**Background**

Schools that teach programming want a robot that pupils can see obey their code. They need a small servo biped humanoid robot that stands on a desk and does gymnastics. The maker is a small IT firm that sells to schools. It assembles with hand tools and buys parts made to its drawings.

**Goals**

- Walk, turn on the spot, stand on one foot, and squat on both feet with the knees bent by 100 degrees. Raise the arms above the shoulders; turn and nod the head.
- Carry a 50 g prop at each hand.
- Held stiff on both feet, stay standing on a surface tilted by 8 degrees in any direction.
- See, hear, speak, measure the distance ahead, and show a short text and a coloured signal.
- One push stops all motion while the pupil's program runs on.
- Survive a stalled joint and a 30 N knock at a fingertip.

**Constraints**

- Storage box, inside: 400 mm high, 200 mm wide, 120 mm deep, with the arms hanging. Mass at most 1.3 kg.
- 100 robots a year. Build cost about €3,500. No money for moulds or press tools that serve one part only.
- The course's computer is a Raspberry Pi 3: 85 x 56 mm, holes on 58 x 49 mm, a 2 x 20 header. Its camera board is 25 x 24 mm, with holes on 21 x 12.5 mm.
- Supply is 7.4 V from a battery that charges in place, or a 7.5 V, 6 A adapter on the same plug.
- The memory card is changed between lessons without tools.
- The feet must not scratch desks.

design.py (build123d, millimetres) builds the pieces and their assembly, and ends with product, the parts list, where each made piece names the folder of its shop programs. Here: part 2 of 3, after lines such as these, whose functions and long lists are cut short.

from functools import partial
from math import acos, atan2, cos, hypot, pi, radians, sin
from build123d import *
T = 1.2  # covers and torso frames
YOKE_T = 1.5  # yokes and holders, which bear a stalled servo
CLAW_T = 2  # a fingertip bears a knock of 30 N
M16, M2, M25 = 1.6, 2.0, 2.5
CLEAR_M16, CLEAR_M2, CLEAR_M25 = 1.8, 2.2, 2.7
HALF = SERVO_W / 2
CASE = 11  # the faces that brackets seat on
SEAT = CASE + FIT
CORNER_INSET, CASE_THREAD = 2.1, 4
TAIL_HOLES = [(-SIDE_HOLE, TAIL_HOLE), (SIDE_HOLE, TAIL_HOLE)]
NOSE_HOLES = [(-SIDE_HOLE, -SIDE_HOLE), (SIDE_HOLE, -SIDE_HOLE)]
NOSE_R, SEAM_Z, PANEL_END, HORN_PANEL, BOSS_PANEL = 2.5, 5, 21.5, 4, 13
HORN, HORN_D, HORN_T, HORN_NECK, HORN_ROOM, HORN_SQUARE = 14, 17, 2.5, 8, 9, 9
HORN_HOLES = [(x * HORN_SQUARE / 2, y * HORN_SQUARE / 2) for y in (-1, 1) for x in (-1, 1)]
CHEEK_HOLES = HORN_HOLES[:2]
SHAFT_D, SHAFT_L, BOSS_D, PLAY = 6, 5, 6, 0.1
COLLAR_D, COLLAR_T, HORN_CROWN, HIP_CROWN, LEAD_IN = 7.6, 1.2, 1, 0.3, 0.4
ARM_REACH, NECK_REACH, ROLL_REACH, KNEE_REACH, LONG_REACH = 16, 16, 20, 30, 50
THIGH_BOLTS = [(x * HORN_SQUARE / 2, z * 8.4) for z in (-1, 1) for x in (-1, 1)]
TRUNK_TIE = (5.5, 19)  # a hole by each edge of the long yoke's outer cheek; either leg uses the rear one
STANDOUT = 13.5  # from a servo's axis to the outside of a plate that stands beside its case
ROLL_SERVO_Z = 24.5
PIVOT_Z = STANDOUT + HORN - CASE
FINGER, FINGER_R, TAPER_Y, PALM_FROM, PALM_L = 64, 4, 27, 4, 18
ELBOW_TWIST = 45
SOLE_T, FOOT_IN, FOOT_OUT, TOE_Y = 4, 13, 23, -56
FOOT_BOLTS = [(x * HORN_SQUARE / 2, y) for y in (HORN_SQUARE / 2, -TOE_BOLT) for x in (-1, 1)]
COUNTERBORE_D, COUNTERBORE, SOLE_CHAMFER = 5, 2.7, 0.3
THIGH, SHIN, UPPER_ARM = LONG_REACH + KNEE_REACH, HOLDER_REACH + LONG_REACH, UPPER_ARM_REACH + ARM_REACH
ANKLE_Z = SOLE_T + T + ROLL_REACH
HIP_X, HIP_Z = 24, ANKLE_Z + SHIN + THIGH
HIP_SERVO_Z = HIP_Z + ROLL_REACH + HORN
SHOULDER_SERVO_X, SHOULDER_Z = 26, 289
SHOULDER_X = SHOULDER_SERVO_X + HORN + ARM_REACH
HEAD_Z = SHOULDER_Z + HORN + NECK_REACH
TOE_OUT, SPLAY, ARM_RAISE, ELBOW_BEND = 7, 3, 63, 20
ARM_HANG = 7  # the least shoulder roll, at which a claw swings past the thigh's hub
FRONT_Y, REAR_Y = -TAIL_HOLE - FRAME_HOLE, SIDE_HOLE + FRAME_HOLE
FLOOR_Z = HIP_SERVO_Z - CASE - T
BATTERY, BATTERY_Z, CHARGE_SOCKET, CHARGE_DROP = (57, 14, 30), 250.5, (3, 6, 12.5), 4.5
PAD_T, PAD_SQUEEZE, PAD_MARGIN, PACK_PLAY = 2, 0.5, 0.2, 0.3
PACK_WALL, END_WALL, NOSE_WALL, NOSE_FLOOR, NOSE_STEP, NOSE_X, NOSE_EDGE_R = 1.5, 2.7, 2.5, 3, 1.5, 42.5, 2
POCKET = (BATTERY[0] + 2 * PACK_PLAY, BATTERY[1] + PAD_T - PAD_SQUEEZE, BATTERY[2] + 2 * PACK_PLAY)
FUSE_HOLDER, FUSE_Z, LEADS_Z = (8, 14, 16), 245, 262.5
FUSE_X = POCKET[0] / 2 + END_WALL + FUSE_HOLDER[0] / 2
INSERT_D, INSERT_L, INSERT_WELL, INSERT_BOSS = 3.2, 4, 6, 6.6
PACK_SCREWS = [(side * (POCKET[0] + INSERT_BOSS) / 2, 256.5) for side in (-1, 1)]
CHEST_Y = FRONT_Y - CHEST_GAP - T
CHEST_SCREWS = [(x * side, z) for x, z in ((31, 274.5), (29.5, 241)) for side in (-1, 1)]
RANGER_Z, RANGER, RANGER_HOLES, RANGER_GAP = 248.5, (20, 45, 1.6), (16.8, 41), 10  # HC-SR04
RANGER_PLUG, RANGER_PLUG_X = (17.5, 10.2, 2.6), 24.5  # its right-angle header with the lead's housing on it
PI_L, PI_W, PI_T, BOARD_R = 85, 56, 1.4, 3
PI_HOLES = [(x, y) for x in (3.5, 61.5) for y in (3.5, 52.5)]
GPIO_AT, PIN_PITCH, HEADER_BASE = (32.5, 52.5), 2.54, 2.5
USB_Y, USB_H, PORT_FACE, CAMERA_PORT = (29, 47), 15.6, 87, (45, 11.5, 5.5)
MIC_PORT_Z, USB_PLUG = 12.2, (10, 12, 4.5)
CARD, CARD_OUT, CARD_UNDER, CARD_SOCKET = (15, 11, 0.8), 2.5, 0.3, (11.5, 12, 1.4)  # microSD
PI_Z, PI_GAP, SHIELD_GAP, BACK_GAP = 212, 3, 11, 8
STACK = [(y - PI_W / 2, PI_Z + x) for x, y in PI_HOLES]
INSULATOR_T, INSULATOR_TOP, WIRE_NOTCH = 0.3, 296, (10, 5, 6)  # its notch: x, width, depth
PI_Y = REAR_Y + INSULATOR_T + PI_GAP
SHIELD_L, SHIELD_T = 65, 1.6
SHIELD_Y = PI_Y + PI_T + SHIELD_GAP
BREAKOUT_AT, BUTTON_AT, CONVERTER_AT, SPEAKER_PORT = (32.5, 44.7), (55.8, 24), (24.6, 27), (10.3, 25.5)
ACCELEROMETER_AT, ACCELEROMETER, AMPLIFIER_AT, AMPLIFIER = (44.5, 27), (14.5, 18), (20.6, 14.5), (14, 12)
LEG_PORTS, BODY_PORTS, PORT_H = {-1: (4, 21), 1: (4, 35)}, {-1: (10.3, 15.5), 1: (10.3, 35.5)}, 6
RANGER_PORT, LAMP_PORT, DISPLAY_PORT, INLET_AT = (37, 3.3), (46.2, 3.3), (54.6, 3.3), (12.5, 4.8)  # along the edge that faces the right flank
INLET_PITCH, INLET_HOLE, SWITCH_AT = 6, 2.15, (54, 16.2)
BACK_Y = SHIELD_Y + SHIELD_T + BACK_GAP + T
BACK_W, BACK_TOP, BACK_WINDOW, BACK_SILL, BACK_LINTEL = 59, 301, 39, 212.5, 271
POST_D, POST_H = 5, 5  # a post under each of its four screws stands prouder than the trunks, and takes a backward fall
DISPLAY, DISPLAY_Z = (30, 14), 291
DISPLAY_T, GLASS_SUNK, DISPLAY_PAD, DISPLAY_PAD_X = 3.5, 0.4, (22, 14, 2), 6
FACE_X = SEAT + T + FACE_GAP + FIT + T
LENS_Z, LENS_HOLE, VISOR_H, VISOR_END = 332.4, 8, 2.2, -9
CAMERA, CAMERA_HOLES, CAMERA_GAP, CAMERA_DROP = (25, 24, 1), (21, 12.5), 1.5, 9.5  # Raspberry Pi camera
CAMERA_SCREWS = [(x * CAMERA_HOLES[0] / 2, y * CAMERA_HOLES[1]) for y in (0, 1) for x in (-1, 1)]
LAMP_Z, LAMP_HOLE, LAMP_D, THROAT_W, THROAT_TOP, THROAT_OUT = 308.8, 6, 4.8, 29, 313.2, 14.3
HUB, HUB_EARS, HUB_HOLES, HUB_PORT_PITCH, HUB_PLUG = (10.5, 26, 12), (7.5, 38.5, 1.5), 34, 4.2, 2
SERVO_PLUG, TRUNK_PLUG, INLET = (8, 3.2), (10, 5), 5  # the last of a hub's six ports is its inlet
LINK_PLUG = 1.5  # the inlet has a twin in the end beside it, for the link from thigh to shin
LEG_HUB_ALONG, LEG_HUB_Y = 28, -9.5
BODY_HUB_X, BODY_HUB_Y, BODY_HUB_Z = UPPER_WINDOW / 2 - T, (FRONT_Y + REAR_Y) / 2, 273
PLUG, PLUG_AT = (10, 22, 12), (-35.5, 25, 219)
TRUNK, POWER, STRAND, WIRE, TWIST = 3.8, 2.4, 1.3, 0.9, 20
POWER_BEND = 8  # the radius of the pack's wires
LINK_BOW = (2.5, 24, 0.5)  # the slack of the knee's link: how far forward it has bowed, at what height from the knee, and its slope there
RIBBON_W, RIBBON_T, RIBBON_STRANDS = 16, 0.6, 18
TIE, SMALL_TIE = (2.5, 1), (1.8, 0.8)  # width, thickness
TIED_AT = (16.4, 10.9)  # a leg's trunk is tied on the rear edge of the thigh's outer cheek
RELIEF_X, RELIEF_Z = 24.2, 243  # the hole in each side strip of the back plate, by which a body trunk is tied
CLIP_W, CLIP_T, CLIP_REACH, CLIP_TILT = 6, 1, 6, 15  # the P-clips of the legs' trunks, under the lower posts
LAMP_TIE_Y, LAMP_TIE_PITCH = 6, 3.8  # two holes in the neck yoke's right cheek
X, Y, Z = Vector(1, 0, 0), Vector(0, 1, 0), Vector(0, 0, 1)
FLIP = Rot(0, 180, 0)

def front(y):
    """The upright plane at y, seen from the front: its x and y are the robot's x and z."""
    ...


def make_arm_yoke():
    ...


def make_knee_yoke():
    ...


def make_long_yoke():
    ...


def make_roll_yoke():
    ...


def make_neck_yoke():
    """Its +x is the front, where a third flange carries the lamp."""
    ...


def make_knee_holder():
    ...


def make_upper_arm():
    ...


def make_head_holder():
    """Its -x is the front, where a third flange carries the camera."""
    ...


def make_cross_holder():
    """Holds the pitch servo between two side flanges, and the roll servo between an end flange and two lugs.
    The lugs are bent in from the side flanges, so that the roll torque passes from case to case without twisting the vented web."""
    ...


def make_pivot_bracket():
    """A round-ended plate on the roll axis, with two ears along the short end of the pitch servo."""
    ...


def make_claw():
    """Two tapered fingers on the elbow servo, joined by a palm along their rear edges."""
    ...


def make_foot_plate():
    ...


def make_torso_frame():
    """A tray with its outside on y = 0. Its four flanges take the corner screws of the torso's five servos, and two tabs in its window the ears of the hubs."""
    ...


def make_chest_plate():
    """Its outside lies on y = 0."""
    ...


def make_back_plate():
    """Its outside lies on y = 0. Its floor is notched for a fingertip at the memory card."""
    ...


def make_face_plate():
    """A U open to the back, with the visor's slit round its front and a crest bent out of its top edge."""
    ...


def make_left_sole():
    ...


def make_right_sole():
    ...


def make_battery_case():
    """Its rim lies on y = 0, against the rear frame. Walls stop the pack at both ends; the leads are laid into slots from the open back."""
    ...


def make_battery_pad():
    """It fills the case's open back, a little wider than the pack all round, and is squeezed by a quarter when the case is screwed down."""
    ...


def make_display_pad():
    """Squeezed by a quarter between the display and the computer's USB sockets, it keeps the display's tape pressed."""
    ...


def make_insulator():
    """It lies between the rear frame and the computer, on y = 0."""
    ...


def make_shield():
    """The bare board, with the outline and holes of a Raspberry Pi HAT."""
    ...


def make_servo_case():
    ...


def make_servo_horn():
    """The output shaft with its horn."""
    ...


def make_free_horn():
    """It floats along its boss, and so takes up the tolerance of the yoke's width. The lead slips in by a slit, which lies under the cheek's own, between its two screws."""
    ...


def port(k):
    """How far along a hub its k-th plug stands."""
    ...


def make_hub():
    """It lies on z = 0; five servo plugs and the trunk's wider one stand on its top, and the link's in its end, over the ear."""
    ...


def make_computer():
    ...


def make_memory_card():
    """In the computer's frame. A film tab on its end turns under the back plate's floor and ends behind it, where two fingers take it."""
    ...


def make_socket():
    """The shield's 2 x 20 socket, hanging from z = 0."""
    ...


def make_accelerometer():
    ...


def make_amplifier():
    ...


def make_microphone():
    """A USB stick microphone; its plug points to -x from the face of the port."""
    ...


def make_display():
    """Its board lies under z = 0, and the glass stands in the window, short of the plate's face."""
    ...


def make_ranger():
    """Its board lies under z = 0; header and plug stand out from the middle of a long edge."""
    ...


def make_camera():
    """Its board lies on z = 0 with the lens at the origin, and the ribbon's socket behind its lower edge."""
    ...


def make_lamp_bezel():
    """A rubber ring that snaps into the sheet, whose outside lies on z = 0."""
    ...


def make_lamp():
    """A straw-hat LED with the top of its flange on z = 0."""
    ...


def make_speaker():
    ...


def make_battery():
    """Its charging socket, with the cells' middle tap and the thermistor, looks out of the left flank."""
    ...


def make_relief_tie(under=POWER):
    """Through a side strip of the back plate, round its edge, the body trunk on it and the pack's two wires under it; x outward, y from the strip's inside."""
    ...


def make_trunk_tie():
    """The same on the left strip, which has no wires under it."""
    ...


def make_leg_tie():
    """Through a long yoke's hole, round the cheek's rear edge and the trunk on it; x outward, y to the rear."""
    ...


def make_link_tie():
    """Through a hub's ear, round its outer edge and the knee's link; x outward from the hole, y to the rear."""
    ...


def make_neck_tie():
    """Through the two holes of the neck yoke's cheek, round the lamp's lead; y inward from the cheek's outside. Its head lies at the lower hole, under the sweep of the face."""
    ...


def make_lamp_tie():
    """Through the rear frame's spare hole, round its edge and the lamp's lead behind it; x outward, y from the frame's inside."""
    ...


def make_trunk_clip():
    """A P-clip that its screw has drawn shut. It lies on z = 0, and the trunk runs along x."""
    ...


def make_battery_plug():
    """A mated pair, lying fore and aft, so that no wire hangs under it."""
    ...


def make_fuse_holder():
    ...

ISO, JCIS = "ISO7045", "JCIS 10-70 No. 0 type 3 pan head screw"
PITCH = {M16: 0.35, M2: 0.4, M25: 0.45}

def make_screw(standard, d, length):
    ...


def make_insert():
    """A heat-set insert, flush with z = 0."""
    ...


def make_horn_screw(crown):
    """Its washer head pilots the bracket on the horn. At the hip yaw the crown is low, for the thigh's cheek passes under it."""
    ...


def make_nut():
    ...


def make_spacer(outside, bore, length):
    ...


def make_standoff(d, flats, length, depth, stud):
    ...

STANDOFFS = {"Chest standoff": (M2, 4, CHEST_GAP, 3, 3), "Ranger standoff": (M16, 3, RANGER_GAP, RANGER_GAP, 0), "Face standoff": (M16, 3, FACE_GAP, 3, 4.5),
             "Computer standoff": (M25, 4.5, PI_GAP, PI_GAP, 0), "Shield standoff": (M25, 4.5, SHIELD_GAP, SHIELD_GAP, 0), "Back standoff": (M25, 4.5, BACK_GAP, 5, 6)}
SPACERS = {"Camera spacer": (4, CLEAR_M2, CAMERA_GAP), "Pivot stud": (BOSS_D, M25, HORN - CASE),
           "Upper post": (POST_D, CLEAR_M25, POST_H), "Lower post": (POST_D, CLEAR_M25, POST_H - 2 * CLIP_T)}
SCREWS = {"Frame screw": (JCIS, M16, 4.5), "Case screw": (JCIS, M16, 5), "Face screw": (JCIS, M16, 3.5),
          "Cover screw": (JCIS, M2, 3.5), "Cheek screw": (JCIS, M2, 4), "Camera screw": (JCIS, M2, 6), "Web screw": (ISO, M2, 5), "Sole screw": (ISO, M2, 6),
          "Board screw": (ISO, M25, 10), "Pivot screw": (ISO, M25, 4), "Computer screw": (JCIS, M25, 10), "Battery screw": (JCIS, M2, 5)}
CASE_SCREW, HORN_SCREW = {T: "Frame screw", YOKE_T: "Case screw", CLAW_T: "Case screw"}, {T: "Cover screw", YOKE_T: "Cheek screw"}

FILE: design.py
# ---- Where each copy stands, on which body, and at which step it goes in

places, bodies, joints, drives, joins, order = {}, {"torso": []}, [], [], [], []
SERVO_TORQUE, SERVO_SPEED = 0.7, 545  # at stall, and running free
HOLDING_TORQUE = SERVO_TORQUE / 2  # what it holds for long
SIDES = {1: "left", -1: "right"}


def point(frame, *at):
    return [round(v, 4) for v in (frame * Pos(*at)).position]


def heading(frame, way):
    return [round(v, 6) for v in (frame * Pos(way)).position - frame.position]


def seat(frame, at, z_dir, y_dir):
    return frame * Location(Plane(at, x_dir=y_dir.cross(z_dir), z_dir=z_dir))


def copy(piece, frame, body):
    places.setdefault(piece, []).append(frame)
    name = f"{piece}-{len(places[piece])}"
    bodies.setdefault(body, []).append(name)
    return name


def put(copies, frame=None, way=Z, travel=40):
    return {"put": copies, "from": heading(frame, way), "travel": travel} if frame else {"put": copies}


def group(name, steps):
    order.append({"group": name, "steps": steps})
    return "@" + name


def fasten(piece, body, face, spots, travel=12):
    """Screws, nuts or spacers that stand on a face and come in along its z."""
    return put([copy(piece, face * Pos(*spot), body) for spot in spots], face, Z, travel)


def on_case(body, case_at, spots, t=YOKE_T, face=CASE):
    """The screws of a sheet that lies on the horn's side of a case."""
    return fasten(CASE_SCREW[t], body, case_at * Pos(0, 0, face + t), spots)


def both_faces(body, case_at, spots, t=YOKE_T):
    """The screws of a U over a case."""
    return [on_case(body, case_at * turn, spots, t, SEAT) for turn in (Pos(), FLIP)]


def web(frame, y):
    """The face at y of a U's web that looks toward its axis; spots on it are (x, z)."""
    return frame * Location(front(y))


def servo(name, case_at, case_body, horn_at, on, moves, axis, limits, posed=0):
    """One driven axis between on, the body nearer the torso, and moves. limits and posed count from standing straight."""
    pair = [copy("Servo case", case_at, case_body), copy("Servo horn", horn_at, moves if case_body == on else on)]
    joints.append({"name": name, "type": "hinge", "on": on, "moves": moves, "at": point(horn_at, 0, 0, 0), "axis": axis, "range": [end - posed for end in limits]})
    drives.append({"joint": name, "by": pair, "rated": HOLDING_TORQUE, "peak": SERVO_TORQUE, "speed": SERVO_SPEED, "brake": False})
    return pair


def on_horn(body, horn_at, t=YOKE_T, centre="Horn screw"):
    """The screws of a web that hangs on a horn alone."""
    return [fasten(centre, body, horn_at * Pos(0, 0, HORN), [(0, 0)]), fasten(HORN_SCREW[t], body, horn_at * Pos(0, 0, HORN + t), HORN_HOLES)]


def in_yoke(body, yoke_at, low=-HORN, high=HORN, t=YOKE_T):
    """The screws of a yoke's two cheeks."""
    return [fasten("Horn screw", body, yoke_at * Pos(0, 0, high), [(0, 0)]), fasten(HORN_SCREW[t], body, yoke_at * Pos(0, 0, high + t), CHEEK_HOLES),
            fasten(HORN_SCREW[t], body, yoke_at * Pos(0, 0, low - t) * FLIP, CHEEK_HOLES)]


def free_horn(body, frame):
    return put([copy("Free horn", frame, body)], frame, -Z, 10)


def bolted(body, frame, reach, spots):
    """Screws from inside a U through its web and the next one, with their nuts."""
    return [fasten("Web screw", body, web(frame, reach - YOKE_T), spots), fasten("Nut", body, web(frame, reach + YOKE_T) * FLIP, spots)]


def crossed_block(name, body, block_at, pitch_at, roll_yoke_at, pitch, roll, pitch_idler, roll_body):
    bracket = group(name + " pivot", [put([copy("Pivot bracket", block_at, body)]), fasten("Pivot stud", body, block_at * Pos(0, 0, -STANDOUT) * FLIP, [(0, 0)]),
                                      fasten("Pivot screw", body, block_at * Pos(0, 0, T - STANDOUT), [(0, 0)])])
    return group(name, [put([copy("Cross holder", block_at, body)]), put(roll, block_at, -Y), *both_faces(body, block_at * Pos(0, 0, ROLL_SERVO_Z), TAIL_HOLES),
                        put(pitch, block_at, -Y), *both_faces(body, pitch_at, TAIL_HOLES),
                        put([bracket], block_at, -Y, 25), *both_faces(body, pitch_at, NOSE_HOLES, T),
                        free_horn(*pitch_idler), free_horn(roll_body, roll_yoke_at * Pos(0, 0, HORN - PIVOT_Z))])


TORSO = Pos(0, 0, -(THIGH + SHIN) * (1 - cos(radians(SPLAY))))
HEAD = TORSO * Pos(0, 0, HEAD_Z)
PACK = TORSO * Pos(0, REAR_Y - T - POCKET[1] + BATTERY[1] / 2, BATTERY_Z)
FUSE = TORSO * Pos(-FUSE_X, REAR_Y - T - POCKET[1] - NOSE_STEP + FUSE_HOLDER[1] / 2, FUSE_Z)
COMPUTER = seat(TORSO, (-PI_W / 2, PI_Y, PI_Z), Y, X)
SHIELD = COMPUTER * Pos(0, 0, PI_T + SHIELD_GAP)


def leg_frames(side):
    hip = TORSO * Pos(side * HIP_X, 0, HIP_Z) * Rot(0, 0, side * TOE_OUT)
    thigh = hip * Rot(0, -side * SPLAY, 0)
    knee, ankle = thigh * Pos(0, 0, -THIGH), thigh * Pos(0, 0, -THIGH - SHIN)
    return hip, thigh, knee, ankle, ankle * Rot(0, side * SPLAY, 0)


def arm_frames(side):
    shoulder = TORSO * Pos(side * SHOULDER_X, 0, SHOULDER_Z)
    upper = shoulder * Rot(0, -side * ARM_RAISE, 0)
    elbow = upper * Pos(0, 0, -UPPER_ARM) * Rot(0, 0, -side * ELBOW_TWIST)
    return shoulder, upper, elbow, elbow * Rot(-ELBOW_BEND, 0, 0)


def build_torso():
    """Five servos and two hubs between two frames, with the speaker, the computer's studs and the battery's pad. The front frame comes off without the speaker."""
    mounts = [("neck yaw", "neck", seat(TORSO, (0, 0, SHOULDER_Z), Z, -Y), Pos(), Z, (-90, 90), 0)]
    for side, hand in SIDES.items():
        mounts += [(f"{hand} shoulder pitch", f"{hand} shoulder", seat(TORSO, (side * SHOULDER_SERVO_X, 0, SHOULDER_Z), side * X, -Y), Pos(), -X, (-150, 150), 0),
                   (f"{hand} hip yaw", f"{hand} hip yoke", seat(TORSO, (side * HIP_X, 0, HIP_SERVO_Z), -Z, -Y), Rot(0, 0, -side * TOE_OUT), side * Z, (-40, 40), TOE_OUT)]
    rear, fore = copy("Torso frame", TORSO * Pos(0, REAR_Y, 0) * Rot(0, 0, 180), "torso"), copy("Torso frame", TORSO * Pos(0, FRONT_Y, 0), "torso")
    pad = copy("Battery pad", TORSO * Location(front(REAR_Y - T)) * Pos(0, BATTERY_Z), "torso")
    speaker = copy("Speaker", TORSO * Pos(0, (FRONT_Y + REAR_Y) / 2, FLOOR_Z + T), "torso")
    joins.extend([[pad, rear, "glue"], [speaker, rear, "glue"]])
    steps = [put([rear]), put([copy("Insulator", TORSO * Pos(0, REAR_Y, 0), "torso")], TORSO, Y),
             fasten("Computer screw", "torso", TORSO * Location(front(REAR_Y - T)), STACK), fasten("Computer standoff", "torso", COMPUTER * Pos(0, 0, -PI_GAP), PI_HOLES),
             put([pad], TORSO, -Y), put([speaker], TORSO, -Y)]
    for side in SIDES:  # while the frame is open to a spanner from the front
        steps += [put([copy("Hub", body_hub(side), "torso")], body_hub(side)), *hub_ear(side, -1)]
    for name, body, at, turn, axis, limits, posed in mounts:
        steps += [put(servo(name, at, "torso", at * turn, "torso", body, list(axis), limits, posed), TORSO, -Y), on_case("torso", at, NOSE_HOLES, T)]
    steps += [put([fore], TORSO, -Y)] + [on_case("torso", at, TAIL_HOLES, T) for _, _, at, *_ in mounts] + [step for side in SIDES for step in hub_ear(side, 1)]
    steps.append(fasten("Chest standoff", "torso", TORSO * Location(front(FRONT_Y)), CHEST_SCREWS))
    for side in SIDES:  # their nuts come in by the open flanks
        nuts = [copy("Nut", TORSO * Location(front(FRONT_Y + T)) * Pos(x, z) * FLIP, "torso") for x, z in CHEST_SCREWS if x * side > 0]
        steps.append({"put": nuts, "path": [[0, 2.5, 0], [side * 20, 0, 0]]})
    return steps, rear, {body: at * turn for _, body, at, turn, *_ in mounts}


def body_hub(side):
    """It lies fore and aft under the shoulder, with its sockets toward the open flank and its inlet at the rear."""
    return seat(TORSO, (side * BODY_HUB_X, BODY_HUB_Y, BODY_HUB_Z), side * X, -Y)


def hub_ear(side, end):
    at = body_hub(side) * Pos(0, end * HUB_HOLES / 2)
    return [fasten("Web screw", "torso", at * Pos(0, 0, HUB_EARS[2]), [(0, 0)], 20), fasten("Nut", "torso", at * Pos(0, 0, -T) * FLIP * Rot(0, 0, 30), [(0, 0)], 5)]


def leg_hub(side, frame, up):
    """Its inlet's end looks toward the knee."""
    return seat(frame, (side * (HORN + YOKE_T + HUB[0] / 2), LEG_HUB_Y, up * LEG_HUB_ALONG), Y, -up * Z)


def trunk_clip(side):
    """Under the back plate's lower post, turned so that the trunk leaves outward and a little downward."""
    x, z = STACK[1]
    return seat(TORSO, (side * x, BACK_Y, z), Y, Z.rotate(Axis.Y, side * CLIP_TILT))


def build_leg(side, yaw_horn):
    hand, inward = SIDES[side], -side * X
    top, hip_block, thigh_body, shin_body, ankle_block, foot_body = (f"{hand} {link}" for link in ("hip yoke", "hip block", "thigh", "shin", "ankle block", "foot"))
    hip, thigh, knee, ankle, foot = leg_frames(side)
    hip_yoke, foot_yoke = seat(hip, (0, 0, 0), Y, Z), seat(foot, (0, 0, 0), -Y, -Z)
    hip_at, ankle_at = seat(thigh, (0, 0, 0), Y, -Z), seat(ankle, (0, 0, 0), -Y, Z)
    hip_pitch, ankle_pitch = seat(thigh, (0, 0, 0), inward, -Z), seat(ankle, (0, 0, 0), inward, Z)
    knee_yoke, knee_case = seat(knee, (0, 0, 0), inward, Z), seat(knee, (0, 0, 0), inward, -Z)
    roll, outward, forward, span = Pos(0, 0, ROLL_SERVO_Z), heading(hip, -side * Y), heading(thigh, -X), (-PIVOT_Z, ROLL_SERVO_Z + HORN)
    hip_roll_servo = servo(f"{hand} hip roll", hip_at * roll, hip_block, hip_yoke * roll, top, hip_block, outward, (-15, 60), SPLAY)
    hip_pitch_servo = servo(f"{hand} hip pitch", hip_pitch, hip_block, hip_pitch, hip_block, thigh_body, forward, (-30, 90))
    knee_servo = servo(f"{hand} knee", knee_case, shin_body, knee_yoke, thigh_body, shin_body, heading(thigh, X), (0, 130))
    ankle_pitch_servo = servo(f"{hand} ankle pitch", ankle_pitch, ankle_block, ankle_pitch, shin_body, ankle_block, forward, (-60, 60))
    ankle_roll_servo = servo(f"{hand} ankle roll", ankle_at * roll, ankle_block, foot_yoke * roll, ankle_block, foot_body, outward, (-30, 30), -SPLAY)

    floor = foot * Pos(0, 0, -ANKLE_Z)
    plate_at = floor * Pos(0, 0, SOLE_T) if side > 0 else floor * Pos(0, 0, SOLE_T + T) * FLIP
    shoe = group(foot_body, [put([copy(f"{hand.title()} sole", floor, foot_body)]), put([copy("Foot plate", plate_at, foot_body)], floor), put([copy("Roll yoke", foot_yoke, foot_body)], floor),
                             fasten("Sole screw", foot_body, floor * Pos(0, 0, COUNTERBORE) * FLIP, FOOT_BOLTS), fasten("Nut", foot_body, floor * Pos(0, 0, SOLE_T + T + YOKE_T), FOOT_BOLTS)])
    upper_block = crossed_block(hip_block, hip_block, hip_at, hip_pitch, hip_yoke, hip_pitch_servo, hip_roll_servo, (thigh_body, hip_pitch), top)
    lower_block = crossed_block(ankle_block, ankle_block, ankle_at, ankle_pitch, foot_yoke, ankle_pitch_servo, ankle_roll_servo, (shin_body, ankle_pitch), foot_body)
    upper_yoke, lower_yoke = copy("Long yoke", hip_pitch, thigh_body), copy("Long yoke", ankle_pitch, shin_body)
    hubs = [copy("Hub", leg_hub(side, thigh, -1), thigh_body), copy("Hub", leg_hub(side, ankle, 1), shin_body)]
    ties = [copy("Leg tie", seat(thigh, (0, 0, -TRUNK_TIE[1]), side * Z, Y), thigh_body)]
    ties += [copy("Link tie", seat(frame, (side * (HORN + YOKE_T + HUB[0] / 2), LEG_HUB_Y, up * (LEG_HUB_ALONG + HUB_HOLES / 2)), side * Z, Y), body)
             for body, frame, up in ((thigh_body, thigh, -1), (shin_body, ankle, 1))]
    joins.extend([[hubs[0], upper_yoke, "glue"], [hubs[1], lower_yoke, "glue"], *[[tie, on, "tie"] for tie, on in zip(ties, (upper_yoke, *hubs))]])
    femur = group(thigh_body, [put([upper_yoke]), put([copy("Knee yoke", knee_yoke, thigh_body)], thigh, -Z), *bolted(thigh_body, hip_pitch, LONG_REACH, THIGH_BOLTS)])
    leg = group(f"{hand} leg", [
        put([lower_yoke]), put([copy("Knee holder", knee_case, shin_body)], knee), *bolted(shin_body, ankle_pitch, LONG_REACH, HORN_HOLES),
        put(knee_servo, knee), *both_faces(shin_body, knee_case, TAIL_HOLES), free_horn(thigh_body, knee_yoke),
        put([femur], knee), *in_yoke(thigh_body, knee_yoke), put([upper_block], thigh, Z, 45), *in_yoke(thigh_body, hip_pitch),
        put([lower_block], ankle, -Z, 45), *in_yoke(shin_body, ankle_pitch), put([shoe], foot, -Z), *in_yoke(foot_body, foot_yoke, *span), put(hubs, thigh, side * X)])
    return [put([copy("Roll yoke", hip_yoke, top)], hip, -Z), *on_horn(top, yaw_horn, centre="Hip screw"), put([leg], hip, -Z), *in_yoke(top, hip_yoke, *span), {"put": ties, "in_place": "tied"}]


def build_arm(side, pitch_horn):
    hand, inward = SIDES[side], -side * X
    top, upper_body, fore_body = (f"{hand} {link}" for link in ("shoulder", "upper arm", "forearm"))
    shoulder, upper, elbow, fore = arm_frames(side)
    shoulder_yoke, roll_case = seat(shoulder, (0, 0, 0), -Y, inward), seat(upper, (0, 0, 0), -Y, -Z)
    elbow_yoke, elbow_case = seat(elbow, (0, 0, 0), inward, Z), seat(fore, (0, 0, 0), inward, -Z)
    roll_servo = servo(f"{hand} shoulder roll", roll_case, upper_body, shoulder_yoke, top, upper_body, list(-side * Y), (ARM_HANG, 160), ARM_RAISE)
    elbow_servo = servo(f"{hand} elbow", elbow_case, fore_body, elbow_yoke, upper_body, fore_body, heading(elbow, -X), (-90, 90), ELBOW_BEND)
    forearm = group(fore_body, [put(elbow_servo), put([copy("Claw", seat(fore, (0, 0, 0), X, -Z), fore_body)], fore, -Z),
                                *both_faces(fore_body, elbow_case, TAIL_HOLES, CLAW_T), free_horn(upper_body, elbow_yoke)])
    arm = group(f"{hand} arm", [
        put([copy("Upper arm", roll_case, upper_body)]), put([copy("Arm yoke", elbow_yoke, upper_body)], upper, -Z), *bolted(upper_body, elbow_yoke, ARM_REACH, HORN_HOLES),
        put(roll_servo, upper), *both_faces(upper_body, roll_case, TAIL_HOLES), free_horn(top, shoulder_yoke),
        put([forearm], elbow, -Z), *in_yoke(upper_body, elbow_yoke)])
    return [put([copy("Arm yoke", shoulder_yoke, top)], shoulder, -inward), *on_horn(top, pitch_horn), put([arm], shoulder, -inward), *in_yoke(top, shoulder_yoke)]


def build_head(yaw_horn):
    yoke_at, case_at = seat(HEAD, (0, 0, 0), X, -Z), seat(HEAD, (0, 0, 0), X, Z)
    pair = servo("head pitch", case_at, "head", yoke_at, "neck", "head", list(X), (-30, 30))
    throat, mount = (TORSO * Location(front(-out)) * Pos(0, z) for out, z in ((THROAT_OUT, LAMP_Z), (STANDOUT, LENS_Z)))
    collar, bezel, lamp = copy("Neck yoke", yoke_at, "neck"), copy("Lamp bezel", throat, "neck"), copy("Lamp", throat * Pos(0, 0, -T - 0.6), "neck")
    tie = copy("Neck tie", seat(TORSO, (-HORN - T, LAMP_TIE_Y, LAMP_Z), Y, X), "neck")
    joins.extend([[bezel, collar, "snap"], [lamp, bezel, "press"], [tie, collar, "tie"]])
    neck = group("neck", [put([collar]), put([bezel], throat, Z, 10), put([lamp], throat, -Z, 6), {"put": [tie], "in_place": "tied"}])
    drive = group("head servo", [put(pair), free_horn("neck", yoke_at)])
    eye = group("camera", [put([copy("Head holder", case_at, "head")]), fasten("Camera spacer", "head", mount, CAMERA_SCREWS[:2]), fasten("Camera", "head", mount * Pos(0, 0, CAMERA_GAP), [(0, 0)]),
                           fasten("Camera screw", "head", mount * Pos(0, 0, -T) * FLIP, CAMERA_SCREWS[:2]), fasten("Nut", "head", mount * Pos(0, 0, CAMERA_GAP + CAMERA[2]), CAMERA_SCREWS[:2])])
    standoffs = [fasten("Face standoff", "head", case_at * turn * Pos(0, 0, SEAT + T), TAIL_HOLES) for turn in (Pos(), FLIP)]
    return [put([neck], HEAD), *on_horn("neck", yaw_horn, T), put([drive], HEAD), *in_yoke("neck", yoke_at, t=T), put([eye], HEAD), *standoffs,
            put([copy("Face plate", TORSO, "head")], HEAD, -Y), *[fasten("Face screw", "head", case_at * turn * Pos(0, 0, FACE_X), TAIL_HOLES) for turn in (Pos(), FLIP)]]


def build_pack(rear):
    """With the right arm raised and the plug parted, the case comes off by two screws, forward out of its slots and through the flank. Pack and fuse then lift out of it."""
    case_at = TORSO * Pos(0, REAR_Y - T, 0)
    case, battery, fuse = copy("Battery case", case_at, "torso"), copy("Battery", PACK, "torso"), copy("Fuse holder", FUSE, "torso")
    inserts = fasten("Insert", "torso", case_at * Location(front(0)) * FLIP, PACK_SCREWS)
    joins.extend([[fuse, case, "glue"], *[[insert, case, "press"] for insert in inserts["put"]]])
    pack = group("pack", [put([case]), inserts, put([battery], TORSO, Y, 20), put([fuse], TORSO, Y, 20)])
    tie = copy("Lamp tie", seat(case_at, (0, 0, CHEST_SCREWS[0][1]), -Z, Y), "torso")
    joins.append([tie, rear, "tie"])
    return [{"put": [pack], "path": [[0, -PAD_T - PAD_SQUEEZE, 0], [-80, 0, 0]]}, fasten("Battery screw", "torso", TORSO * Location(front(REAR_Y)) * FLIP, PACK_SCREWS, 35),
            put([copy("Battery plug", TORSO * Pos(PLUG_AT), "torso")], TORSO, -X), {"put": [tie], "in_place": "tied"}]


def build_covers():
    """The computer's stack under the back plate, and the chest with its ranger. The card comes out with all covers on."""
    board, socket = copy("Shield", SHIELD, "torso"), copy("Socket", SHIELD * Pos(*GPIO_AT), "torso")
    modules = [copy(piece, SHIELD * Pos(*at, SHIELD_T), "torso") for piece, at in (("Accelerometer", ACCELEROMETER_AT), ("Amplifier", AMPLIFIER_AT))]
    computer, microphone = copy("Computer", COMPUTER, "torso"), copy("Microphone", COMPUTER * Pos(PORT_FACE, USB_Y[0], PI_T + MIC_PORT_Z), "torso")
    back, display = copy("Back plate", TORSO * Pos(0, BACK_Y, 0), "torso"), copy("Display", seat(TORSO, (0, BACK_Y - T, DISPLAY_Z), Y, Z), "torso")
    ties = [copy(piece, seat(TORSO, (0, BACK_Y - T, RELIEF_Z), side * Z, Y), "torso") for piece, side in (("Trunk tie", 1), ("Relief tie", -1))]
    clips, outside = [copy("Trunk clip", trunk_clip(side), "torso") for side in SIDES], SHIELD * Pos(0, 0, SHIELD_T + BACK_GAP + T)
    pad, card = copy("Display pad", TORSO * Location(front(BACK_Y - T - DISPLAY_T)) * Pos(DISPLAY_PAD_X, DISPLAY_Z), "torso"), copy("Memory card", COMPUTER, "torso")
    joins.extend([*[[part, board, "solder"] for part in (socket, *modules)], [display, back, "glue"], [pad, display, "glue"], *[[tie, back, "tie"] for tie in ties]])
    joins.extend([[microphone, computer, "press"], [card, computer, "press"]])  # held and fed by their sockets' contact springs
    shield = group("shield", [put([board]), put([socket], SHIELD, -Z), put(modules, SHIELD)])
    lid = group("back", [put([back]), put([display], TORSO, -Y, 10), put([pad], TORSO, -Y, 10)])
    skin = TORSO * Location(front(CHEST_Y))
    ranger_at = skin * Pos(0, RANGER_Z, -T - RANGER_GAP)
    posts = [(x * RANGER_HOLES[0] / 2, z * RANGER_HOLES[1] / 2) for x in (-1, 1) for z in (-1, 1)]
    chest = group("chest", [
        put([copy("Ranger", ranger_at, "torso")]), fasten("Ranger standoff", "torso", ranger_at, posts, 15), fasten("Frame screw", "torso", ranger_at * Pos(0, 0, -RANGER[2]) * FLIP, posts),
        put([copy("Chest plate", TORSO * Pos(0, CHEST_Y, 0), "torso")], skin), fasten("Frame screw", "torso", skin * Pos(0, RANGER_Z), posts)])
    return [put([computer], COMPUTER), fasten("Shield standoff", "torso", COMPUTER * Pos(0, 0, PI_T), PI_HOLES, 25),
            put([microphone], TORSO, Z, 15), put([shield], SHIELD), fasten("Back standoff", "torso", SHIELD * Pos(0, 0, SHIELD_T), PI_HOLES), put([lid], SHIELD),
            put(clips, SHIELD), fasten("Lower post", "torso", outside * Pos(0, 0, 2 * CLIP_T), PI_HOLES[:2]), fasten("Upper post", "torso", outside, PI_HOLES[2:]),
            fasten("Board screw", "torso", outside * Pos(0, 0, POST_H), PI_HOLES), put([chest], skin), fasten("Cover screw", "torso", skin, CHEST_SCREWS),
            put([card], TORSO, -Z, 15), {"put": ties, "in_place": "tied"}]


# ---- Cables

BLACK_WIRE, GREY_WIRE, RED_WIRE = "#1d1f24 rubber", "#7d818a rubber", "#a3281f rubber"


def run(body, frame, side, *stations):
    """Stations on one body: x outward, y, z, and the cable's direction there."""
    mirrored = lambda x, y, z: Vector(side * x, y, z)
    return [(body, Vector(point(frame, *mirrored(*s[:3]))), Vector(heading(frame, mirrored(*s[3:]))).normalized()) for s in stations]


def bend(start, toward, radius, angle):
    """The stations of a true arc, which turns off from the station start."""
    body, at, way = start
    inward = Vector(toward).normalized() * radius
    axis = Axis((0, 0, 0), way.cross(inward))
    return [(body, at + inward - inward.rotate(axis, turn), way.rotate(axis, turn)) for turn in range(0, angle + 1, 30)]


def backward(stations):
    return [(body, at, -way) for body, at, way in reversed(stations)]


def cable(d, finish, stations):
    return [{"d": d, "finish": finish, "through": [[body, [round(v, 2) for v in at], [round(v, 3) for v in way.normalized()]] for body, at, way in stations]}]


def twisted(stations, d=STRAND, finishes=(BLACK_WIRE, GREY_WIRE), flat=0, across=Y):
    """A lead of two strands, a quarter turn from station to station. Over a joint, and up to station flat, they run side by side; at the start they lie across."""
    path = stations[:1]
    for k, ((body, start, out), (next_body, end, into)) in enumerate(zip(stations, stations[1:]), 1):
        third = (end - start).length / 3
        curve = Edge.make_bezier(start, start + out * third, end - into * third, end)
        count = max(round(4 * curve.length / TWIST), 1) if body == next_body and k >= flat else 1
        path += [(next_body, curve @ (n / count), curve % (n / count)) for n in range(1, count + 1)]
    across, strands = across if flat else Plane((0, 0, 0), z_dir=path[0][2]).x_dir, ([], [])
    for k, ((last_body, last, last_way), (body, at, way)) in enumerate(zip(path[:1] + path, path)):
        across = across - (last_way + way) * (across.dot(way) / (1 + last_way.dot(way)))
        across = across.rotate(Axis((0, 0, 0), way), min(360 * (at - last).length / TWIST, 120) * (body == last_body and k >= flat))
        for strand, offset in zip(strands, (across * d / 2, -across * d / 2)):
            strand.append((body, at + offset, way + way.cross(offset) * (2 * pi / TWIST * (k >= flat))))
    return [one for finish, strand in zip(finishes, strands) for one in cable(d, finish, strand)]


def shield_port(at, height=PORT_H):
    return at[1] - PI_W / 2, SHIELD_Y + SHIELD_T + height, PI_Z + at[0]

def leg_cables(side):
    """A trunk's cores lie loose at its plug, so its sheath starts at a slant. It lies flat to its clip, and only the loop of 112 from there to the thigh's tie flexes.
    That loop reaches round the roll yoke's rear cheek when the thigh is raised and turned fully in.
    The link to the shin runs from tie to tie outside the cheeks, 6 off their faces. It bows forward in a straight leg, and so is bent to no less than R 13 in the deepest squat.
    The roll leads leave by their bosses' slots, on the side that the cheek never sweeps."""
    _, thigh, knee, ankle, _ = leg_frames(side)
    hip_block, upper, ankle_block, lower, over_knee, at_knee = (partial(run, f"{SIDES[side]} {link}", frame, side) for link, frame in
                                                                (("hip block", thigh), ("thigh", thigh), ("ankle block", ankle), ("shin", ankle), ("thigh", knee), ("shin", knee)))
    x, y, gap = HORN + YOKE_T + HUB[0] / 2, LEG_HUB_Y + HUB[2] + HUB_PLUG, (HALF + STANDOUT) / 2
    on_thigh, on_shin = ([(x, y, up * (LEG_HUB_ALONG - port(k))) for k in range(INLET + 1)] for up in (-1, 1))
    boss, past_cheek, plug_in = (CASE, 0, 0, 1, 0, 0), (HORN + YOKE_T + 1, 0, 0, 1, 0, 0), (0, -1, 0)
    px, py, pz = shield_port(LEG_PORTS[side])
    clip = run("torso", trunk_clip(side), -side, *[(end * CLIP_W / 2, -CLIP_REACH, TRUNK / 2 + CLIP_T, 1, 0, 0) for end in (-1, 1)])

    def half_link(up):
        """From a hub's end plug, through the tie on its ear, into the bow."""
        hub, (bow, at, slope) = THIGH - LEG_HUB_ALONG, LINK_BOW
        out, back = x + (TIE[1] + TRUNK) / 2, LEG_HUB_Y + HUB_EARS[2] + TRUNK / 2
        return [(out, back, up * (hub - along), 0, 0, -up) for along in (HUB[1] / 2 + LINK_PLUG, HUB_HOLES / 2)] + [(out, back - bow, up * at, 0, -slope, -up)]

    return [
        *cable(TRUNK, GREY_WIRE, run("torso", TORSO, side, (side * px, py, pz, 1, 1, -0.1), (13.5, 41.5, 213.5, 1, 0.5, -0.6)) + clip
               + hip_block((38, 34, 24, 0.8, -1, 0.3), (35, 4, 21, -0.9, -0.9, -1)) + upper((*TIED_AT, -TRUNK_TIE[1], 0, 0, -1), (*on_thigh[INLET], 0.1, -1, -1))),
        *cable(TRUNK, GREY_WIRE, over_knee(*half_link(1)) + backward(at_knee(*half_link(-1)))),
        *twisted(hip_block(boss) + upper(past_cheek, (27, 4, -1.5, 1, 0.9, -0.4), (29, 18, -16, -0.6, 0.1, -1), on_thigh[2] + plug_in)),
        *twisted(hip_block((BOSS_D / 2, gap, 0, 1, 0, 0), (9, 12, 0, 1, 0.1, 0), (25.5, 19, -3, 1, 0.7, -0.8)) + upper((30.5, 17.5, -21.5, -0.3, -1, -1), on_thigh[3] + plug_in), flat=2, across=Z),
        *twisted(at_knee(boss, (HORN - 0.5, 0, 0, 1, 0, 0), (23, 4, -7.5, 0.6, 0.6, -1), (34, 12, -23, 0.2, 0.6, -1), (27.5, 18, -40, -0.9, -0.5, -1)) + lower(on_shin[4] + plug_in)),
        *twisted(ankle_block(boss) + lower(past_cheek, (24.5, 4.5, 3, 0.7, 1, 0.8), (25.5, 14, 16, -0.3, 0.1, 1), on_shin[2] + plug_in)),
        *twisted(ankle_block((BOSS_D / 2, -gap, 0, 1, 0, 0), (15, -11.5, -7.5, 1, 0.1, -0.8), (25.5, -6, -6, 1, 1, 0.9)) + lower((30, 14, 16, -0.3, 0.3, 1), on_shin[3] + plug_in), flat=2, across=Z),
    ]


def body_cables(side):
    """The trunk leaves the window sideways, and lies tied on the back plate's strip. The leads keep under the sweep of the shoulder's yoke, and out of the battery case's way.
    The elbow's lead is 185 long. Its slack lies behind the upper arm, and winds round it when the raised arm is pitched fully back."""
    _, upper, elbow, _ = arm_frames(side)
    torso, arm, at_elbow, forearm = (partial(run, body, frame, side) for body, frame in
                                     (("torso", TORSO), (f"{SIDES[side]} upper arm", upper), (f"{SIDES[side]} upper arm", elbow), (f"{SIDES[side]} forearm", elbow)))
    plug = [(BODY_HUB_X + HUB[2] + HUB_PLUG, BODY_HUB_Y - port(k), BODY_HUB_Z, -1, 0, 0) for k in range(INLET + 1)]
    boss, in_slot = (CASE, 0, 0, 1, 0, 0), HORN - STRAND
    px, py, pz = shield_port(BODY_PORTS[side])
    if side < 0:
        window = torso((-px, py, pz, 0.8, 1, 0.6), (20.5, 42.5, 228, 1, 0.3, 0.9))
        slack = torso((61, 28, 298, 0, 0.4, 1), (50, 30, 306, -1, 0, 0), (42, 27, 286, 0.2, -0.4, -1), (45.5, 10.5, 274, -0.2, -0.9, -0.2))
        head = twisted(run("head", HEAD, side, boss) + run("neck", HEAD, side, (16, 0, -0.5, 1, 0, -0.3), (21.5, 3, -7.5, 0.2, 0.7, -1))  # out through the face's arch
                       + torso((27, 22, 305, 0.3, 1, -0.1), (34, 38.5, 296, 0.4, 0.3, -1), (38, 20, 277, 0, -1, -0.2), (37, -3, 276, -0.2, -1, -0.2), plug[2]))
    else:
        window = torso((px, py, pz, 0.9, 0.7, 0.3), (20.5, 43, 228.5, 1, 0.1, 0.8))
        slack = torso((66, 29, 276, 0.1, 0.1, -1), (55, 32.5, 259.5, -1, -0.1, -0.1), (41.5, 12, 268, -0.5, -1, 0.3))
        head = twisted(torso((BOSS_D / 2, 0, SHOULDER_Z - in_slot, 1, 0, 0), (10.5, -4, 271, 0.6, -0.7, -1), (19, -9, 260, 1, -0.1, -0.6), (37, -10, 265.5, 0, 0, 1), plug[2]), flat=2)
    return [
        *cable(TRUNK, GREY_WIRE, window + torso(((BACK_W - TRUNK) / 2, BACK_Y + TRUNK / 2, RELIEF_Z, 0, 0, 1), (34.5, 41.5, 262.5, 0.6, -0.5, 1), (41.5, 18, 272.5, -0.2, -1, 0), (*plug[INLET][:3], -1, -0.7, 0.1))),
        *twisted(torso((SHOULDER_SERVO_X - in_slot, 0, SHOULDER_Z - BOSS_D / 2, 0, 0, -1), (11.5, -6, 274, -0.1, -1, -1), (19.5, -14.5, 260.5, 1, -0.2, -0.6), (36.5, -15, 265, 0.1, 0, 1), plug[1]), flat=2),
        *head,
        *twisted(arm((0, CASE, 0, 0, 1, 0), (0, HORN + YOKE_T + 2, 0, 0, 1, 0)) + slack + torso(plug[4])),
        *twisted(forearm(boss) + at_elbow((HORN + YOKE_T + 2, 0, 0, 1, 0, 0)) + arm((21, -14, -61, 0.9, 0.6, 1), (21, 3, -52, -0.2, 1, 0.4), (-3, 39, -43, -1, 0.7, 0.3))
                 + torso((66, 42, 251, -1, -0.3, -0.2), (49, 15.5, 260, -0.4, -1, 0.6), (42.5, 2.5, 270.5, -0.6, -1, 0.4), plug[3])),
        *twisted(torso((HIP_X + BOSS_D / 2, 0, HIP_SERVO_Z + in_slot, 1, 0, 0), (34, -8.5, 233.5, 0, -1, 0.3), (32.5, -16.5, 248, 0, -0.3, 1), (36.5, -19.5, 266, 0, 0.1, 1), plug[0]), flat=2),
    ]


def ribbon():
    """The camera's flat cable needs no fold. Taped round the head servo's nose, it rises behind it into a loop for nod and turn,
    drops between insulator and computer, and turns up round the computer's lower edge into its port."""
    x, y, z = CAMERA_PORT[1] - PI_W / 2, PI_Y + PI_T + CAMERA_PORT[2], PI_Z + CAMERA_PORT[0]
    hug, nose, behind, over = HALF + RIBBON_T, HALF - NOSE_R, REAR_Y + INSULATOR_T + RIBBON_T, y + 2.5
    past_card = -(CARD[1] + RIBBON_W) / 2 - 0.2
    head = run("head", HEAD, 1, (0, -14, LENS_Z - CAMERA_DROP - HEAD_Z, 0, 0, -1), (0, -hug, -5, 0, 0, -1), (0, -hug, -nose, 0, 0, -1), (0, -nose, -hug, 0, 1, 0),
               (0, nose, -hug, 0, 1, 0), (0, hug, -nose, 0, 0, 1), (0, hug, 3, 0, 0, 1), (1, 19, 12, 0.1, 1, 0))
    torso = run("torso", TORSO, 1, (2, 29, 319, 0, 0, -1), (1.5, 20, 305, -0.1, -1, -1), (0.5, behind, 294, -0.15, 0, -1), (past_card, behind, PI_Z + 2, -0.1, 0, -1),
                (past_card, behind + 4, PI_Z - 2, 0, 1, 0), (past_card, over - 4, PI_Z - 2, 0, 1, 0), (past_card, over, PI_Z + 2, 0, 0, 1), (x, over, z - 2.5, 0, 0, 1), (x, y, z, 0, -1, 0))
    pitch = (RIBBON_W - RIBBON_T) / (RIBBON_STRANDS - 1)
    return [one for k in range(RIBBON_STRANDS) for one in
            cable(RIBBON_T, "#d8d8d2 plastic", [(body, at + X * (k - (RIBBON_STRANDS - 1) / 2) * pitch, way) for body, at, way in head + torso])]


def supply_and_sensor_cables():
    """On the right flank, x outward. The unfused red wire stays inside the battery case. Nothing hangs under the torso's floor, where the hip yokes turn.
    The lamp's lead has a loop of 90 between its two ties, which the neck's turn parts by 53 at most."""
    flank, neck, torso = partial(run, "torso", TORSO, -1), partial(run, "neck", TORSO, -1), partial(run, "torso", TORSO, 1)
    pack, under, fuse_y, (plug_x, plug_y, plug_z) = BATTERY[0] / 2, BACK_Y - T - POWER / 2, FUSE.position.Y, PLUG_AT
    (black_in, black_out), (red_in, red_out) = ([(-plug_x, plug_y + end * PLUG[1] / 2, plug_z + pole * 2.5) for end in (-1, 1)] for pole in (1, -1))
    black_tied, red_tied = (((BACK_W - POWER) / 2 - k * POWER, under) for k in (0, 1))
    plus, minus = (shield_port((INLET_AT[0] + pole * INLET_PITCH / 2, INLET_AT[1]), 0) for pole in (1, -1))
    ranger, lamp, display = (torso((*shield_port((at[0], 0), 1.5), 1, 0, 0)) for at in (RANGER_PORT, LAMP_PORT, DISPLAY_PORT))
    wire = WIRE_NOTCH[0]
    to_fuse = bend(*flank((pack + 1, fuse_y, LEADS_Z, 1, 0, 0)), -Z, POWER_BEND, 90)
    return [
        *cable(POWER, RED_WIRE, flank((pack, fuse_y, LEADS_Z, 1, 0, 0)) + to_fuse + flank((pack + 1 + POWER_BEND, fuse_y, FUSE_Z + FUSE_HOLDER[2] / 2, 0, 0, -1))),
        *cable(POWER, RED_WIRE, flank((FUSE_X, fuse_y, FUSE_Z - FUSE_HOLDER[2] / 2, 0, 0, -1), (36.5, 4.5, 223, -0.2, 0.4, -1), (*red_in, 0, 1, 0))),
        *cable(POWER, BLACK_WIRE, flank((pack, 6.5, LEADS_Z, 1, 0.6, 0.1), (36, 10, 259.5, 0.9, 0.3, -1), (38.5, 12, 249, -0.1, 0.1, -1), (36, 10.7, 238, -0.2, -0.3, -1),
                                        (FUSE_X, 9.5, 227, 0, 0.3, -1), (*black_in, 0, 1, -0.6))),
        *cable(POWER, RED_WIRE, bend(*flank((*red_out, 0.2, 1, 0)), Z, POWER_BEND, 90) + backward(bend(*flank((*red_tied, RELIEF_Z + 4, 0, 0, 1)), (-1, -0.2, 0), POWER_BEND + 1, 180))
               + flank((*red_tied, RELIEF_Z, 0, 0, -1)) + torso((*plus, -0.2, -1, -0.6))),
        *cable(POWER, BLACK_WIRE, bend(*flank((*black_out, 0.8, 1, 0)), Z, POWER_BEND, 60) + backward(bend(*flank((*black_tied, RELIEF_Z + 1, 0, 0, 1)), -X, POWER_BEND, 180))
               + flank((*black_tied, RELIEF_Z, 0, 0, -1), (27.5, 36, 231, -0.2, -0.3, -1)) + torso((*minus, 0.5, -0.9, -1))),
        *twisted(torso((*shield_port(SPEAKER_PORT), 0, 1, 0), (0, 41.5, 217, 0.1, -0.2, -1), (0, 34, 211.5, 0.1, -1, -0.4), (wire, 21, 209.5, 0.1, -1, 0), (wire, 15, 212, 0, -0.7, 1),
                       (wire, 9, 215.5, 0, -1, 0), (wire, 0, FLOOR_Z + T + 2.5, 0, -0.5, -1)), WIRE, (BLACK_WIRE, RED_WIRE), flat=1, across=X),
        *twisted(flank((DISPLAY[0] / 2 + 2.5, BACK_Y - T - DISPLAY_T / 2, DISPLAY_Z, 1, 0, 0), (31, 35, 284, 0.8, -0.2, -1), (33.5, 33, 271.5, -0.3, -0.1, -1)) + display, WIRE),
        *twisted(flank((RANGER_PLUG_X, CHEST_Y + T + RANGER_GAP + RANGER[2] + RANGER_PLUG[2] / 2, RANGER_Z, 1, 0, 0), (35.5, -16.5, 240, 0.5, 0.7, -1), (40, 0, 230, 0.1, 1, -0.1),
                       (40, 19.5, 236, 0, 1, 0.8), (37, 29, 245.5, -1, 0.8, 0.9)) + ranger, WIRE),
        *twisted(neck((2.6, -12.1, 307.8, 1, 0, 0), (8.5, -11, 307, 1, 0.6, -0.2), (12, -6, 306.5, 0.3, 1, 0), (HORN - WIRE, LAMP_TIE_Y, LAMP_Z, 0, 1, 0))
                 + flank((20, 34, 314.5, 1, 0.3, 0.2), (39.5, 28, 299, -0.1, -0.9, -1), (CHEST_SCREWS[1][0] + 2, REAR_Y + WIRE, CHEST_SCREWS[1][1], 0, 0, -1),
                         (36, 21.5, 264, 0.3, 1, -1), (35, 28, 259.5, -0.4, 0.6, -0.3)) + lamp, WIRE),
    ]


def thread(d, start, end, male=False):
    return {"male": male, "d": d, "pitch": PITCH[d], "from": list(start), "to": list(end)}


def posture(neck=0, head=0, **limbs):
    angles = {joint["name"]: 0 for joint in joints} | {"neck yaw": neck, "head pitch": head}
    for joint, angle in limbs.items():
        for hand, value in zip(SIDES.values(), angle if isinstance(angle, tuple) else (angle, angle)):
            angles[f"{hand} {joint.replace('_', ' ')}"] = value
    return angles


def copies(piece, shape):
    return [frame * shape for frame in places[piece]]


if __name__ == "__main__":
    steps, rear, horns = build_torso()
    for side, hand in SIDES.items():
        steps += build_leg(side, horns[f"{hand} hip yoke"])
    steps += build_head(horns["neck"]) + build_covers() + build_pack(rear)
    for side, hand in SIDES.items():
        steps += build_arm(side, horns[f"{hand} shoulder"])
    order += steps

    assembly = Compound(children=[
        *copies("Torso frame", make_torso_frame()),  # Torso frame
        *copies("Chest plate", make_chest_plate()),  # Chest plate
        *copies("Back plate", make_back_plate()),  # Back plate
        *copies("Face plate", make_face_plate()),  # Face plate
        *copies("Head holder", make_head_holder()),  # Head holder
        *copies("Neck yoke", make_neck_yoke()),  # Neck yoke
        *copies("Arm yoke", make_arm_yoke()),  # Arm yoke
        *copies("Upper arm", make_upper_arm()),  # Upper arm
        *copies("Claw", make_claw()),  # Claw
        *copies("Roll yoke", make_roll_yoke()),  # Roll yoke
        *copies("Cross holder", make_cross_holder()),  # Cross holder
        *copies("Pivot bracket", make_pivot_bracket()),  # Pivot bracket
        *copies("Long yoke", make_long_yoke()),  # Long yoke
        *copies("Knee yoke", make_knee_yoke()),  # Knee yoke
        *copies("Knee holder", make_knee_holder()),  # Knee holder
        *copies("Foot plate", make_foot_plate()),  # Foot plate
        *copies("Left sole", make_left_sole()),  # Left sole
        *copies("Right sole", make_right_sole()),  # Right sole
        *copies("Battery case", make_battery_case()),  # Battery case
        *copies("Battery pad", make_battery_pad()),  # Battery pad
        *copies("Display pad", make_display_pad()),  # Display pad
        *copies("Insulator", make_insulator()),  # Insulator
        *copies("Shield", make_shield()),  # Shield
        *copies("Servo case", make_servo_case()),  # Servo case
        *copies("Servo horn", make_servo_horn()),  # Servo horn
        *copies("Free horn", make_free_horn()),  # Free horn
        *copies("Hub", make_hub()),  # Hub
        *copies("Computer", make_computer()),  # Computer
        *copies("Memory card", make_memory_card()),  # Memory card
        *copies("Socket", make_socket()),  # Socket
        *copies("Accelerometer", make_accelerometer()),  # Accelerometer
        *copies("Amplifier", make_amplifier()),  # Amplifier
        *copies("Microphone", make_microphone()),  # Microphone
        *copies("Display", make_display()),  # Display
        *copies("Ranger", make_ranger()),  # Ranger
        *copies("Camera", make_camera()),  # Camera
        *copies("Lamp bezel", make_lamp_bezel()),  # Lamp bezel
        *copies("Lamp", make_lamp()),  # Lamp
        *copies("Speaker", make_speaker()),  # Speaker
        *copies("Battery", make_battery()),  # Battery
        *copies("Relief tie", make_relief_tie()),  # Relief tie
        *copies("Trunk tie", make_trunk_tie()),  # Trunk tie
        *copies("Leg tie", make_leg_tie()),  # Leg tie
        *copies("Link tie", make_link_tie()),  # Link tie
        *copies("Neck tie", make_neck_tie()),  # Neck tie
        *copies("Lamp tie", make_lamp_tie()),  # Lamp tie
        *copies("Trunk clip", make_trunk_clip()),  # Trunk clip
        *copies("Fuse holder", make_fuse_holder()),  # Fuse holder
        *copies("Battery plug", make_battery_plug()),  # Battery plug
        *copies("Horn screw", make_horn_screw(HORN_CROWN)),  # Horn screw
        *copies("Hip screw", make_horn_screw(HIP_CROWN)),  # Hip screw
        *copies("Frame screw", make_screw(*SCREWS["Frame screw"])),  # Frame screw
        *copies("Case screw", make_screw(*SCREWS["Case screw"])),  # Case screw
        *copies("Face screw", make_screw(*SCREWS["Face screw"])),  # Face screw
        *copies("Cover screw", make_screw(*SCREWS["Cover screw"])),  # Cover screw
        *copies("Cheek screw", make_screw(*SCREWS["Cheek screw"])),  # Cheek screw
        *copies("Camera screw", make_screw(*SCREWS["Camera screw"])),  # Camera screw
        *copies("Web screw", make_screw(*SCREWS["Web screw"])),  # Web screw
        *copies("Sole screw", make_screw(*SCREWS["Sole screw"])),  # Sole screw
        *copies("Board screw", make_screw(*SCREWS["Board screw"])),  # Board screw
        *copies("Pivot screw", make_screw(*SCREWS["Pivot screw"])),  # Pivot screw
        *copies("Computer screw", make_screw(*SCREWS["Computer screw"])),  # Computer screw
        *copies("Battery screw", make_screw(*SCREWS["Battery screw"])),  # Battery screw
        *copies("Nut", make_nut()),  # Nut
        *copies("Insert", make_insert()),  # Insert
        *copies("Upper post", make_spacer(*SPACERS["Upper post"])),  # Upper post
        *copies("Lower post", make_spacer(*SPACERS["Lower post"])),  # Lower post
        *copies("Pivot stud", make_spacer(*SPACERS["Pivot stud"])),  # Pivot stud
        *copies("Camera spacer", make_spacer(*SPACERS["Camera spacer"])),  # Camera spacer
        *copies("Computer standoff", make_standoff(*STANDOFFS["Computer standoff"])),  # Computer standoff
        *copies("Chest standoff", make_standoff(*STANDOFFS["Chest standoff"])),  # Chest standoff
        *copies("Ranger standoff", make_standoff(*STANDOFFS["Ranger standoff"])),  # Ranger standoff
        *copies("Face standoff", make_standoff(*STANDOFFS["Face standoff"])),  # Face standoff
        *copies("Shield standoff", make_standoff(*STANDOFFS["Shield standoff"])),  # Shield standoff
        *copies("Back standoff", make_standoff(*STANDOFFS["Back standoff"])),  # Back standoff
    ])

    SHEET = ("Torso frame", "Chest plate", "Back plate", "Face plate", "Head holder", "Neck yoke", "Arm yoke", "Upper arm", "Claw",
             "Roll yoke", "Cross holder", "Pivot bracket", "Long yoke", "Knee yoke", "Knee holder", "Foot plate")
    SERVO, BLACK = "Futaba RS305CR RS485 servo 7.4 V 0.70 N m", "#1d1f24 plastic"
    horn_threads = [thread(M2, (*spot, HORN), (*spot, HORN - HORN_T)) for spot in HORN_HOLES]

    on_left_foot = {"hip_roll": (-15, 15), "ankle_roll": (15, -15)}

    product = {
        "name": "TOMOT-Aro1 teaching biped",
        "yearly": 100,
        "pieces": {
            **{piece: {"folder": piece.lower().replace(" ", "_"), "material": "aluminium 5052-H32", "finish": "anodised aluminium"} for piece in SHEET},
            "Left sole": {"folder": "left_sole", "material": "acetal (POM)", "finish": BLACK},
            "Right sole": {"folder": "right_sole", "material": "acetal (POM)", "finish": BLACK},
            "Battery case": {"folder": "battery_case", "material": "PA12", "finish": BLACK},
            "Battery pad": {"folder": "battery_pad", "material": "foam", "finish": "black foam"},
            "Display pad": {"folder": "display_pad", "material": "foam", "finish": "black foam"},
            "Insulator": {"folder": "insulator", "material": "PET", "finish": "black plastic"},
            "Shield": {"folder": "shield", "material": "FR4", "finish": "black plastic"},
            "Servo case": {"bought": SERVO, "material": "PA6-GF30", "finish": BLACK, "grams": 25.5,
                           "threads": [thread(M16, (*spot, z * CASE), (*spot, z * (CASE - CASE_THREAD))) for spot in TAIL_HOLES + NOSE_HOLES for z in (-1, 1)]},
            "Servo horn": {"bought": SERVO, "material": "PA6-GF30", "finish": BLACK, "grams": 2.5, "threads": horn_threads + [thread(M25, (0, 0, HORN), (0, 0, HORN - 6))]},
            "Free horn": {"bought": "Futaba RS30x free horn, slit for the lead", "material": "acetal (POM)", "finish": BLACK, "grams": 0.6,
                          "threads": [thread(M2, (*spot, -HORN), (*spot, HORN_T - HORN)) for spot in HORN_HOLES]},
            **{piece: {"bought": f"{head} horn screw M2.5x5", "material": "bolt steel 23MnB4", "finish": "blackened steel", "threads": [thread(M25, (0, 0, 0), (0, 0, -5), True)]}
               for piece, head in (("Horn screw", "washer-head"), ("Hip screw", "low washer-head"))},
            "Hub": {"bought": "RS485 servo hub 7.4 V with plugs: two eight-pole trunk sockets 6 A, five ports of 3 A", "material": "ABS", "finish": BLACK, "grams": 5},
            "Computer": {"bought": "Raspberry Pi 3 Model B 5 V 2.5 A", "material": "FR4", "finish": "#1f6b3a plastic", "grams": 45},
            "Memory card": {"bought": "microSD card 32 GB with a stick-on pull tab", "material": "PET", "finish": BLACK, "grams": 0.4},
            "Socket": {"bought": "socket strip 2x20, 2.54 pitch", "material": "PBT-GF30", "finish": BLACK, "grams": 3},
            "Accelerometer": {"bought": "three-axis I2C accelerometer module 3.3 V", "material": "FR4", "finish": "#c8322d plastic", "grams": 1.5},
            "Amplifier": {"bought": "class D amplifier module 5 V 2.5 W", "material": "FR4", "finish": "#24508f plastic", "grams": 1.5},
            "Microphone": {"bought": "USB stick microphone 5 V", "material": "ABS", "finish": BLACK, "grams": 3},
            "Display": {"bought": "backlit I2C display, 8 x 2 characters, 3.3 V", "material": "FR4", "finish": "#6fb1e6 plastic", "grams": 5},
            "Ranger": {"bought": "HC-SR04 ultrasonic ranger 5 V", "material": "FR4", "finish": "#33363c plastic", "grams": 8.5},
            "Camera": {"bought": "Raspberry Pi camera module 3.3 V", "material": "FR4", "finish": BLACK, "grams": 3},
            "Lamp bezel": {"bought": "rubber LED bezel for a 6 mm hole", "material": "rubber", "finish": "black rubber"},
            "Lamp": {"bought": "RGB LED 4.8 mm straw hat 20 mA", "material": "acrylic", "finish": "clear"},
            "Speaker": {"bought": "speaker 27 mm 8 ohm 1.5 W with adhesive pad", "material": "ABS", "finish": BLACK, "grams": 5},
            "Battery": {"bought": "lithium polymer battery 7.4 V 780 mAh 30 C in a shrink sleeve, with protection, thermistor and charging socket", "material": "PVC", "finish": BLACK, "grams": 45},
            **{piece: {"bought": f"cable tie {width} mm", "material": "PA6", "finish": BLACK, "flexible": True}
               for (width, _), pieces in ((TIE, ("Relief tie", "Trunk tie", "Leg tie", "Link tie")), (SMALL_TIE, ("Neck tie", "Lamp tie"))) for piece in pieces},
            "Trunk clip": {"bought": "nylon P-clip for a cable of 3.8 to 4 mm, M2.5", "material": "PA6", "finish": "white plastic"},
            "Fuse holder": {"bought": "in-line holder with micro blade fuse 20 A", "material": "PA6", "finish": BLACK, "grams": 3},
            "Battery plug": {"bought": "keyed two-pole battery plug pair 30 A", "material": "PA6", "finish": "white plastic", "grams": 4},
            **{piece: {"bought": f"{standard} M{d:g}x{length}",
                       **({"material": "cold-heading steel C10C", "finish": "zinc steel", "threads": [thread(d, (0, 0, 0), (0, 0, -length), True)]} if standard == JCIS else {})}
               for piece, (standard, d, length) in SCREWS.items()},
            "Pivot screw": {"bought": f"{ISO} M{M25}x{SCREWS['Pivot screw'][2]}", "finish": "blackened steel"},
            "Nut": {"bought": "ISO4032 M2"},
            "Insert": {"bought": "knurled heat-set insert M2 x 4", "material": "brass C360", "finish": "brass", "threads": [thread(M2, (0, 0, 0), (0, 0, -INSERT_L))]},
            **{piece: {"bought": f"round spacer {POST_D} x {CLEAR_M25} x {SPACERS[piece][2]}", "material": "brass C360", "finish": "nickel"} for piece in ("Upper post", "Lower post")},
            "Pivot stud": {"bought": "tapped round spacer M2.5, 6 x 3", "material": "free-cutting steel 11SMnPb30", "finish": "blackened steel",
                           "threads": [thread(M25, (0, 0, 0), (0, 0, SPACERS["Pivot stud"][2]))]},
            "Camera spacer": {"bought": "nylon spacer 4 x 2.2 x 1.5", "material": "PA6", "finish": "white plastic"},
            **{piece: {"bought": f"hexagon standoff M{d:g} x {length}", "material": "brass C360", "finish": "nickel",
                       "threads": [thread(d, (0, 0, length), (0, 0, length - depth))] + [thread(d, (0, 0, 0), (0, 0, -stud), True)] * bool(stud)}
               for piece, (d, _, length, depth, stud) in STANDOFFS.items()},
        },
        "bodies": bodies,
        "joins": joins,  # glue is double-sided tape; every screw, nut and standoff also gets a drop of a thread locker that is safe on plastics
        # Each range is the joint's own. Limbs can meet each other inside it, and the controller keeps them apart: a leg rolls more than a few degrees
        # inward only if the other makes way. At the least shoulder roll a straight arm hangs 5 mm clear of the thigh's hub;
        # a bent one is held further out, and so is one that swings back past the trunk's loop, which it would brush below 20 degrees.
        "joints": joints,
        "drives": drives,  # peak is the servo's stated stall torque; rated is half of it, estimated. A deep knee bend on one leg lies between the two, and is only passed through
        "tools": [{"on": f"Claw-{k + 1}", "at": point(frame, 0, FINGER, 0), "payload_kg": 0.05} for k, frame in enumerate(places["Claw"])],
        "balances": True,  # held stiff it stands a tilt of 11 degrees backward, 16 forward and 17 sideways
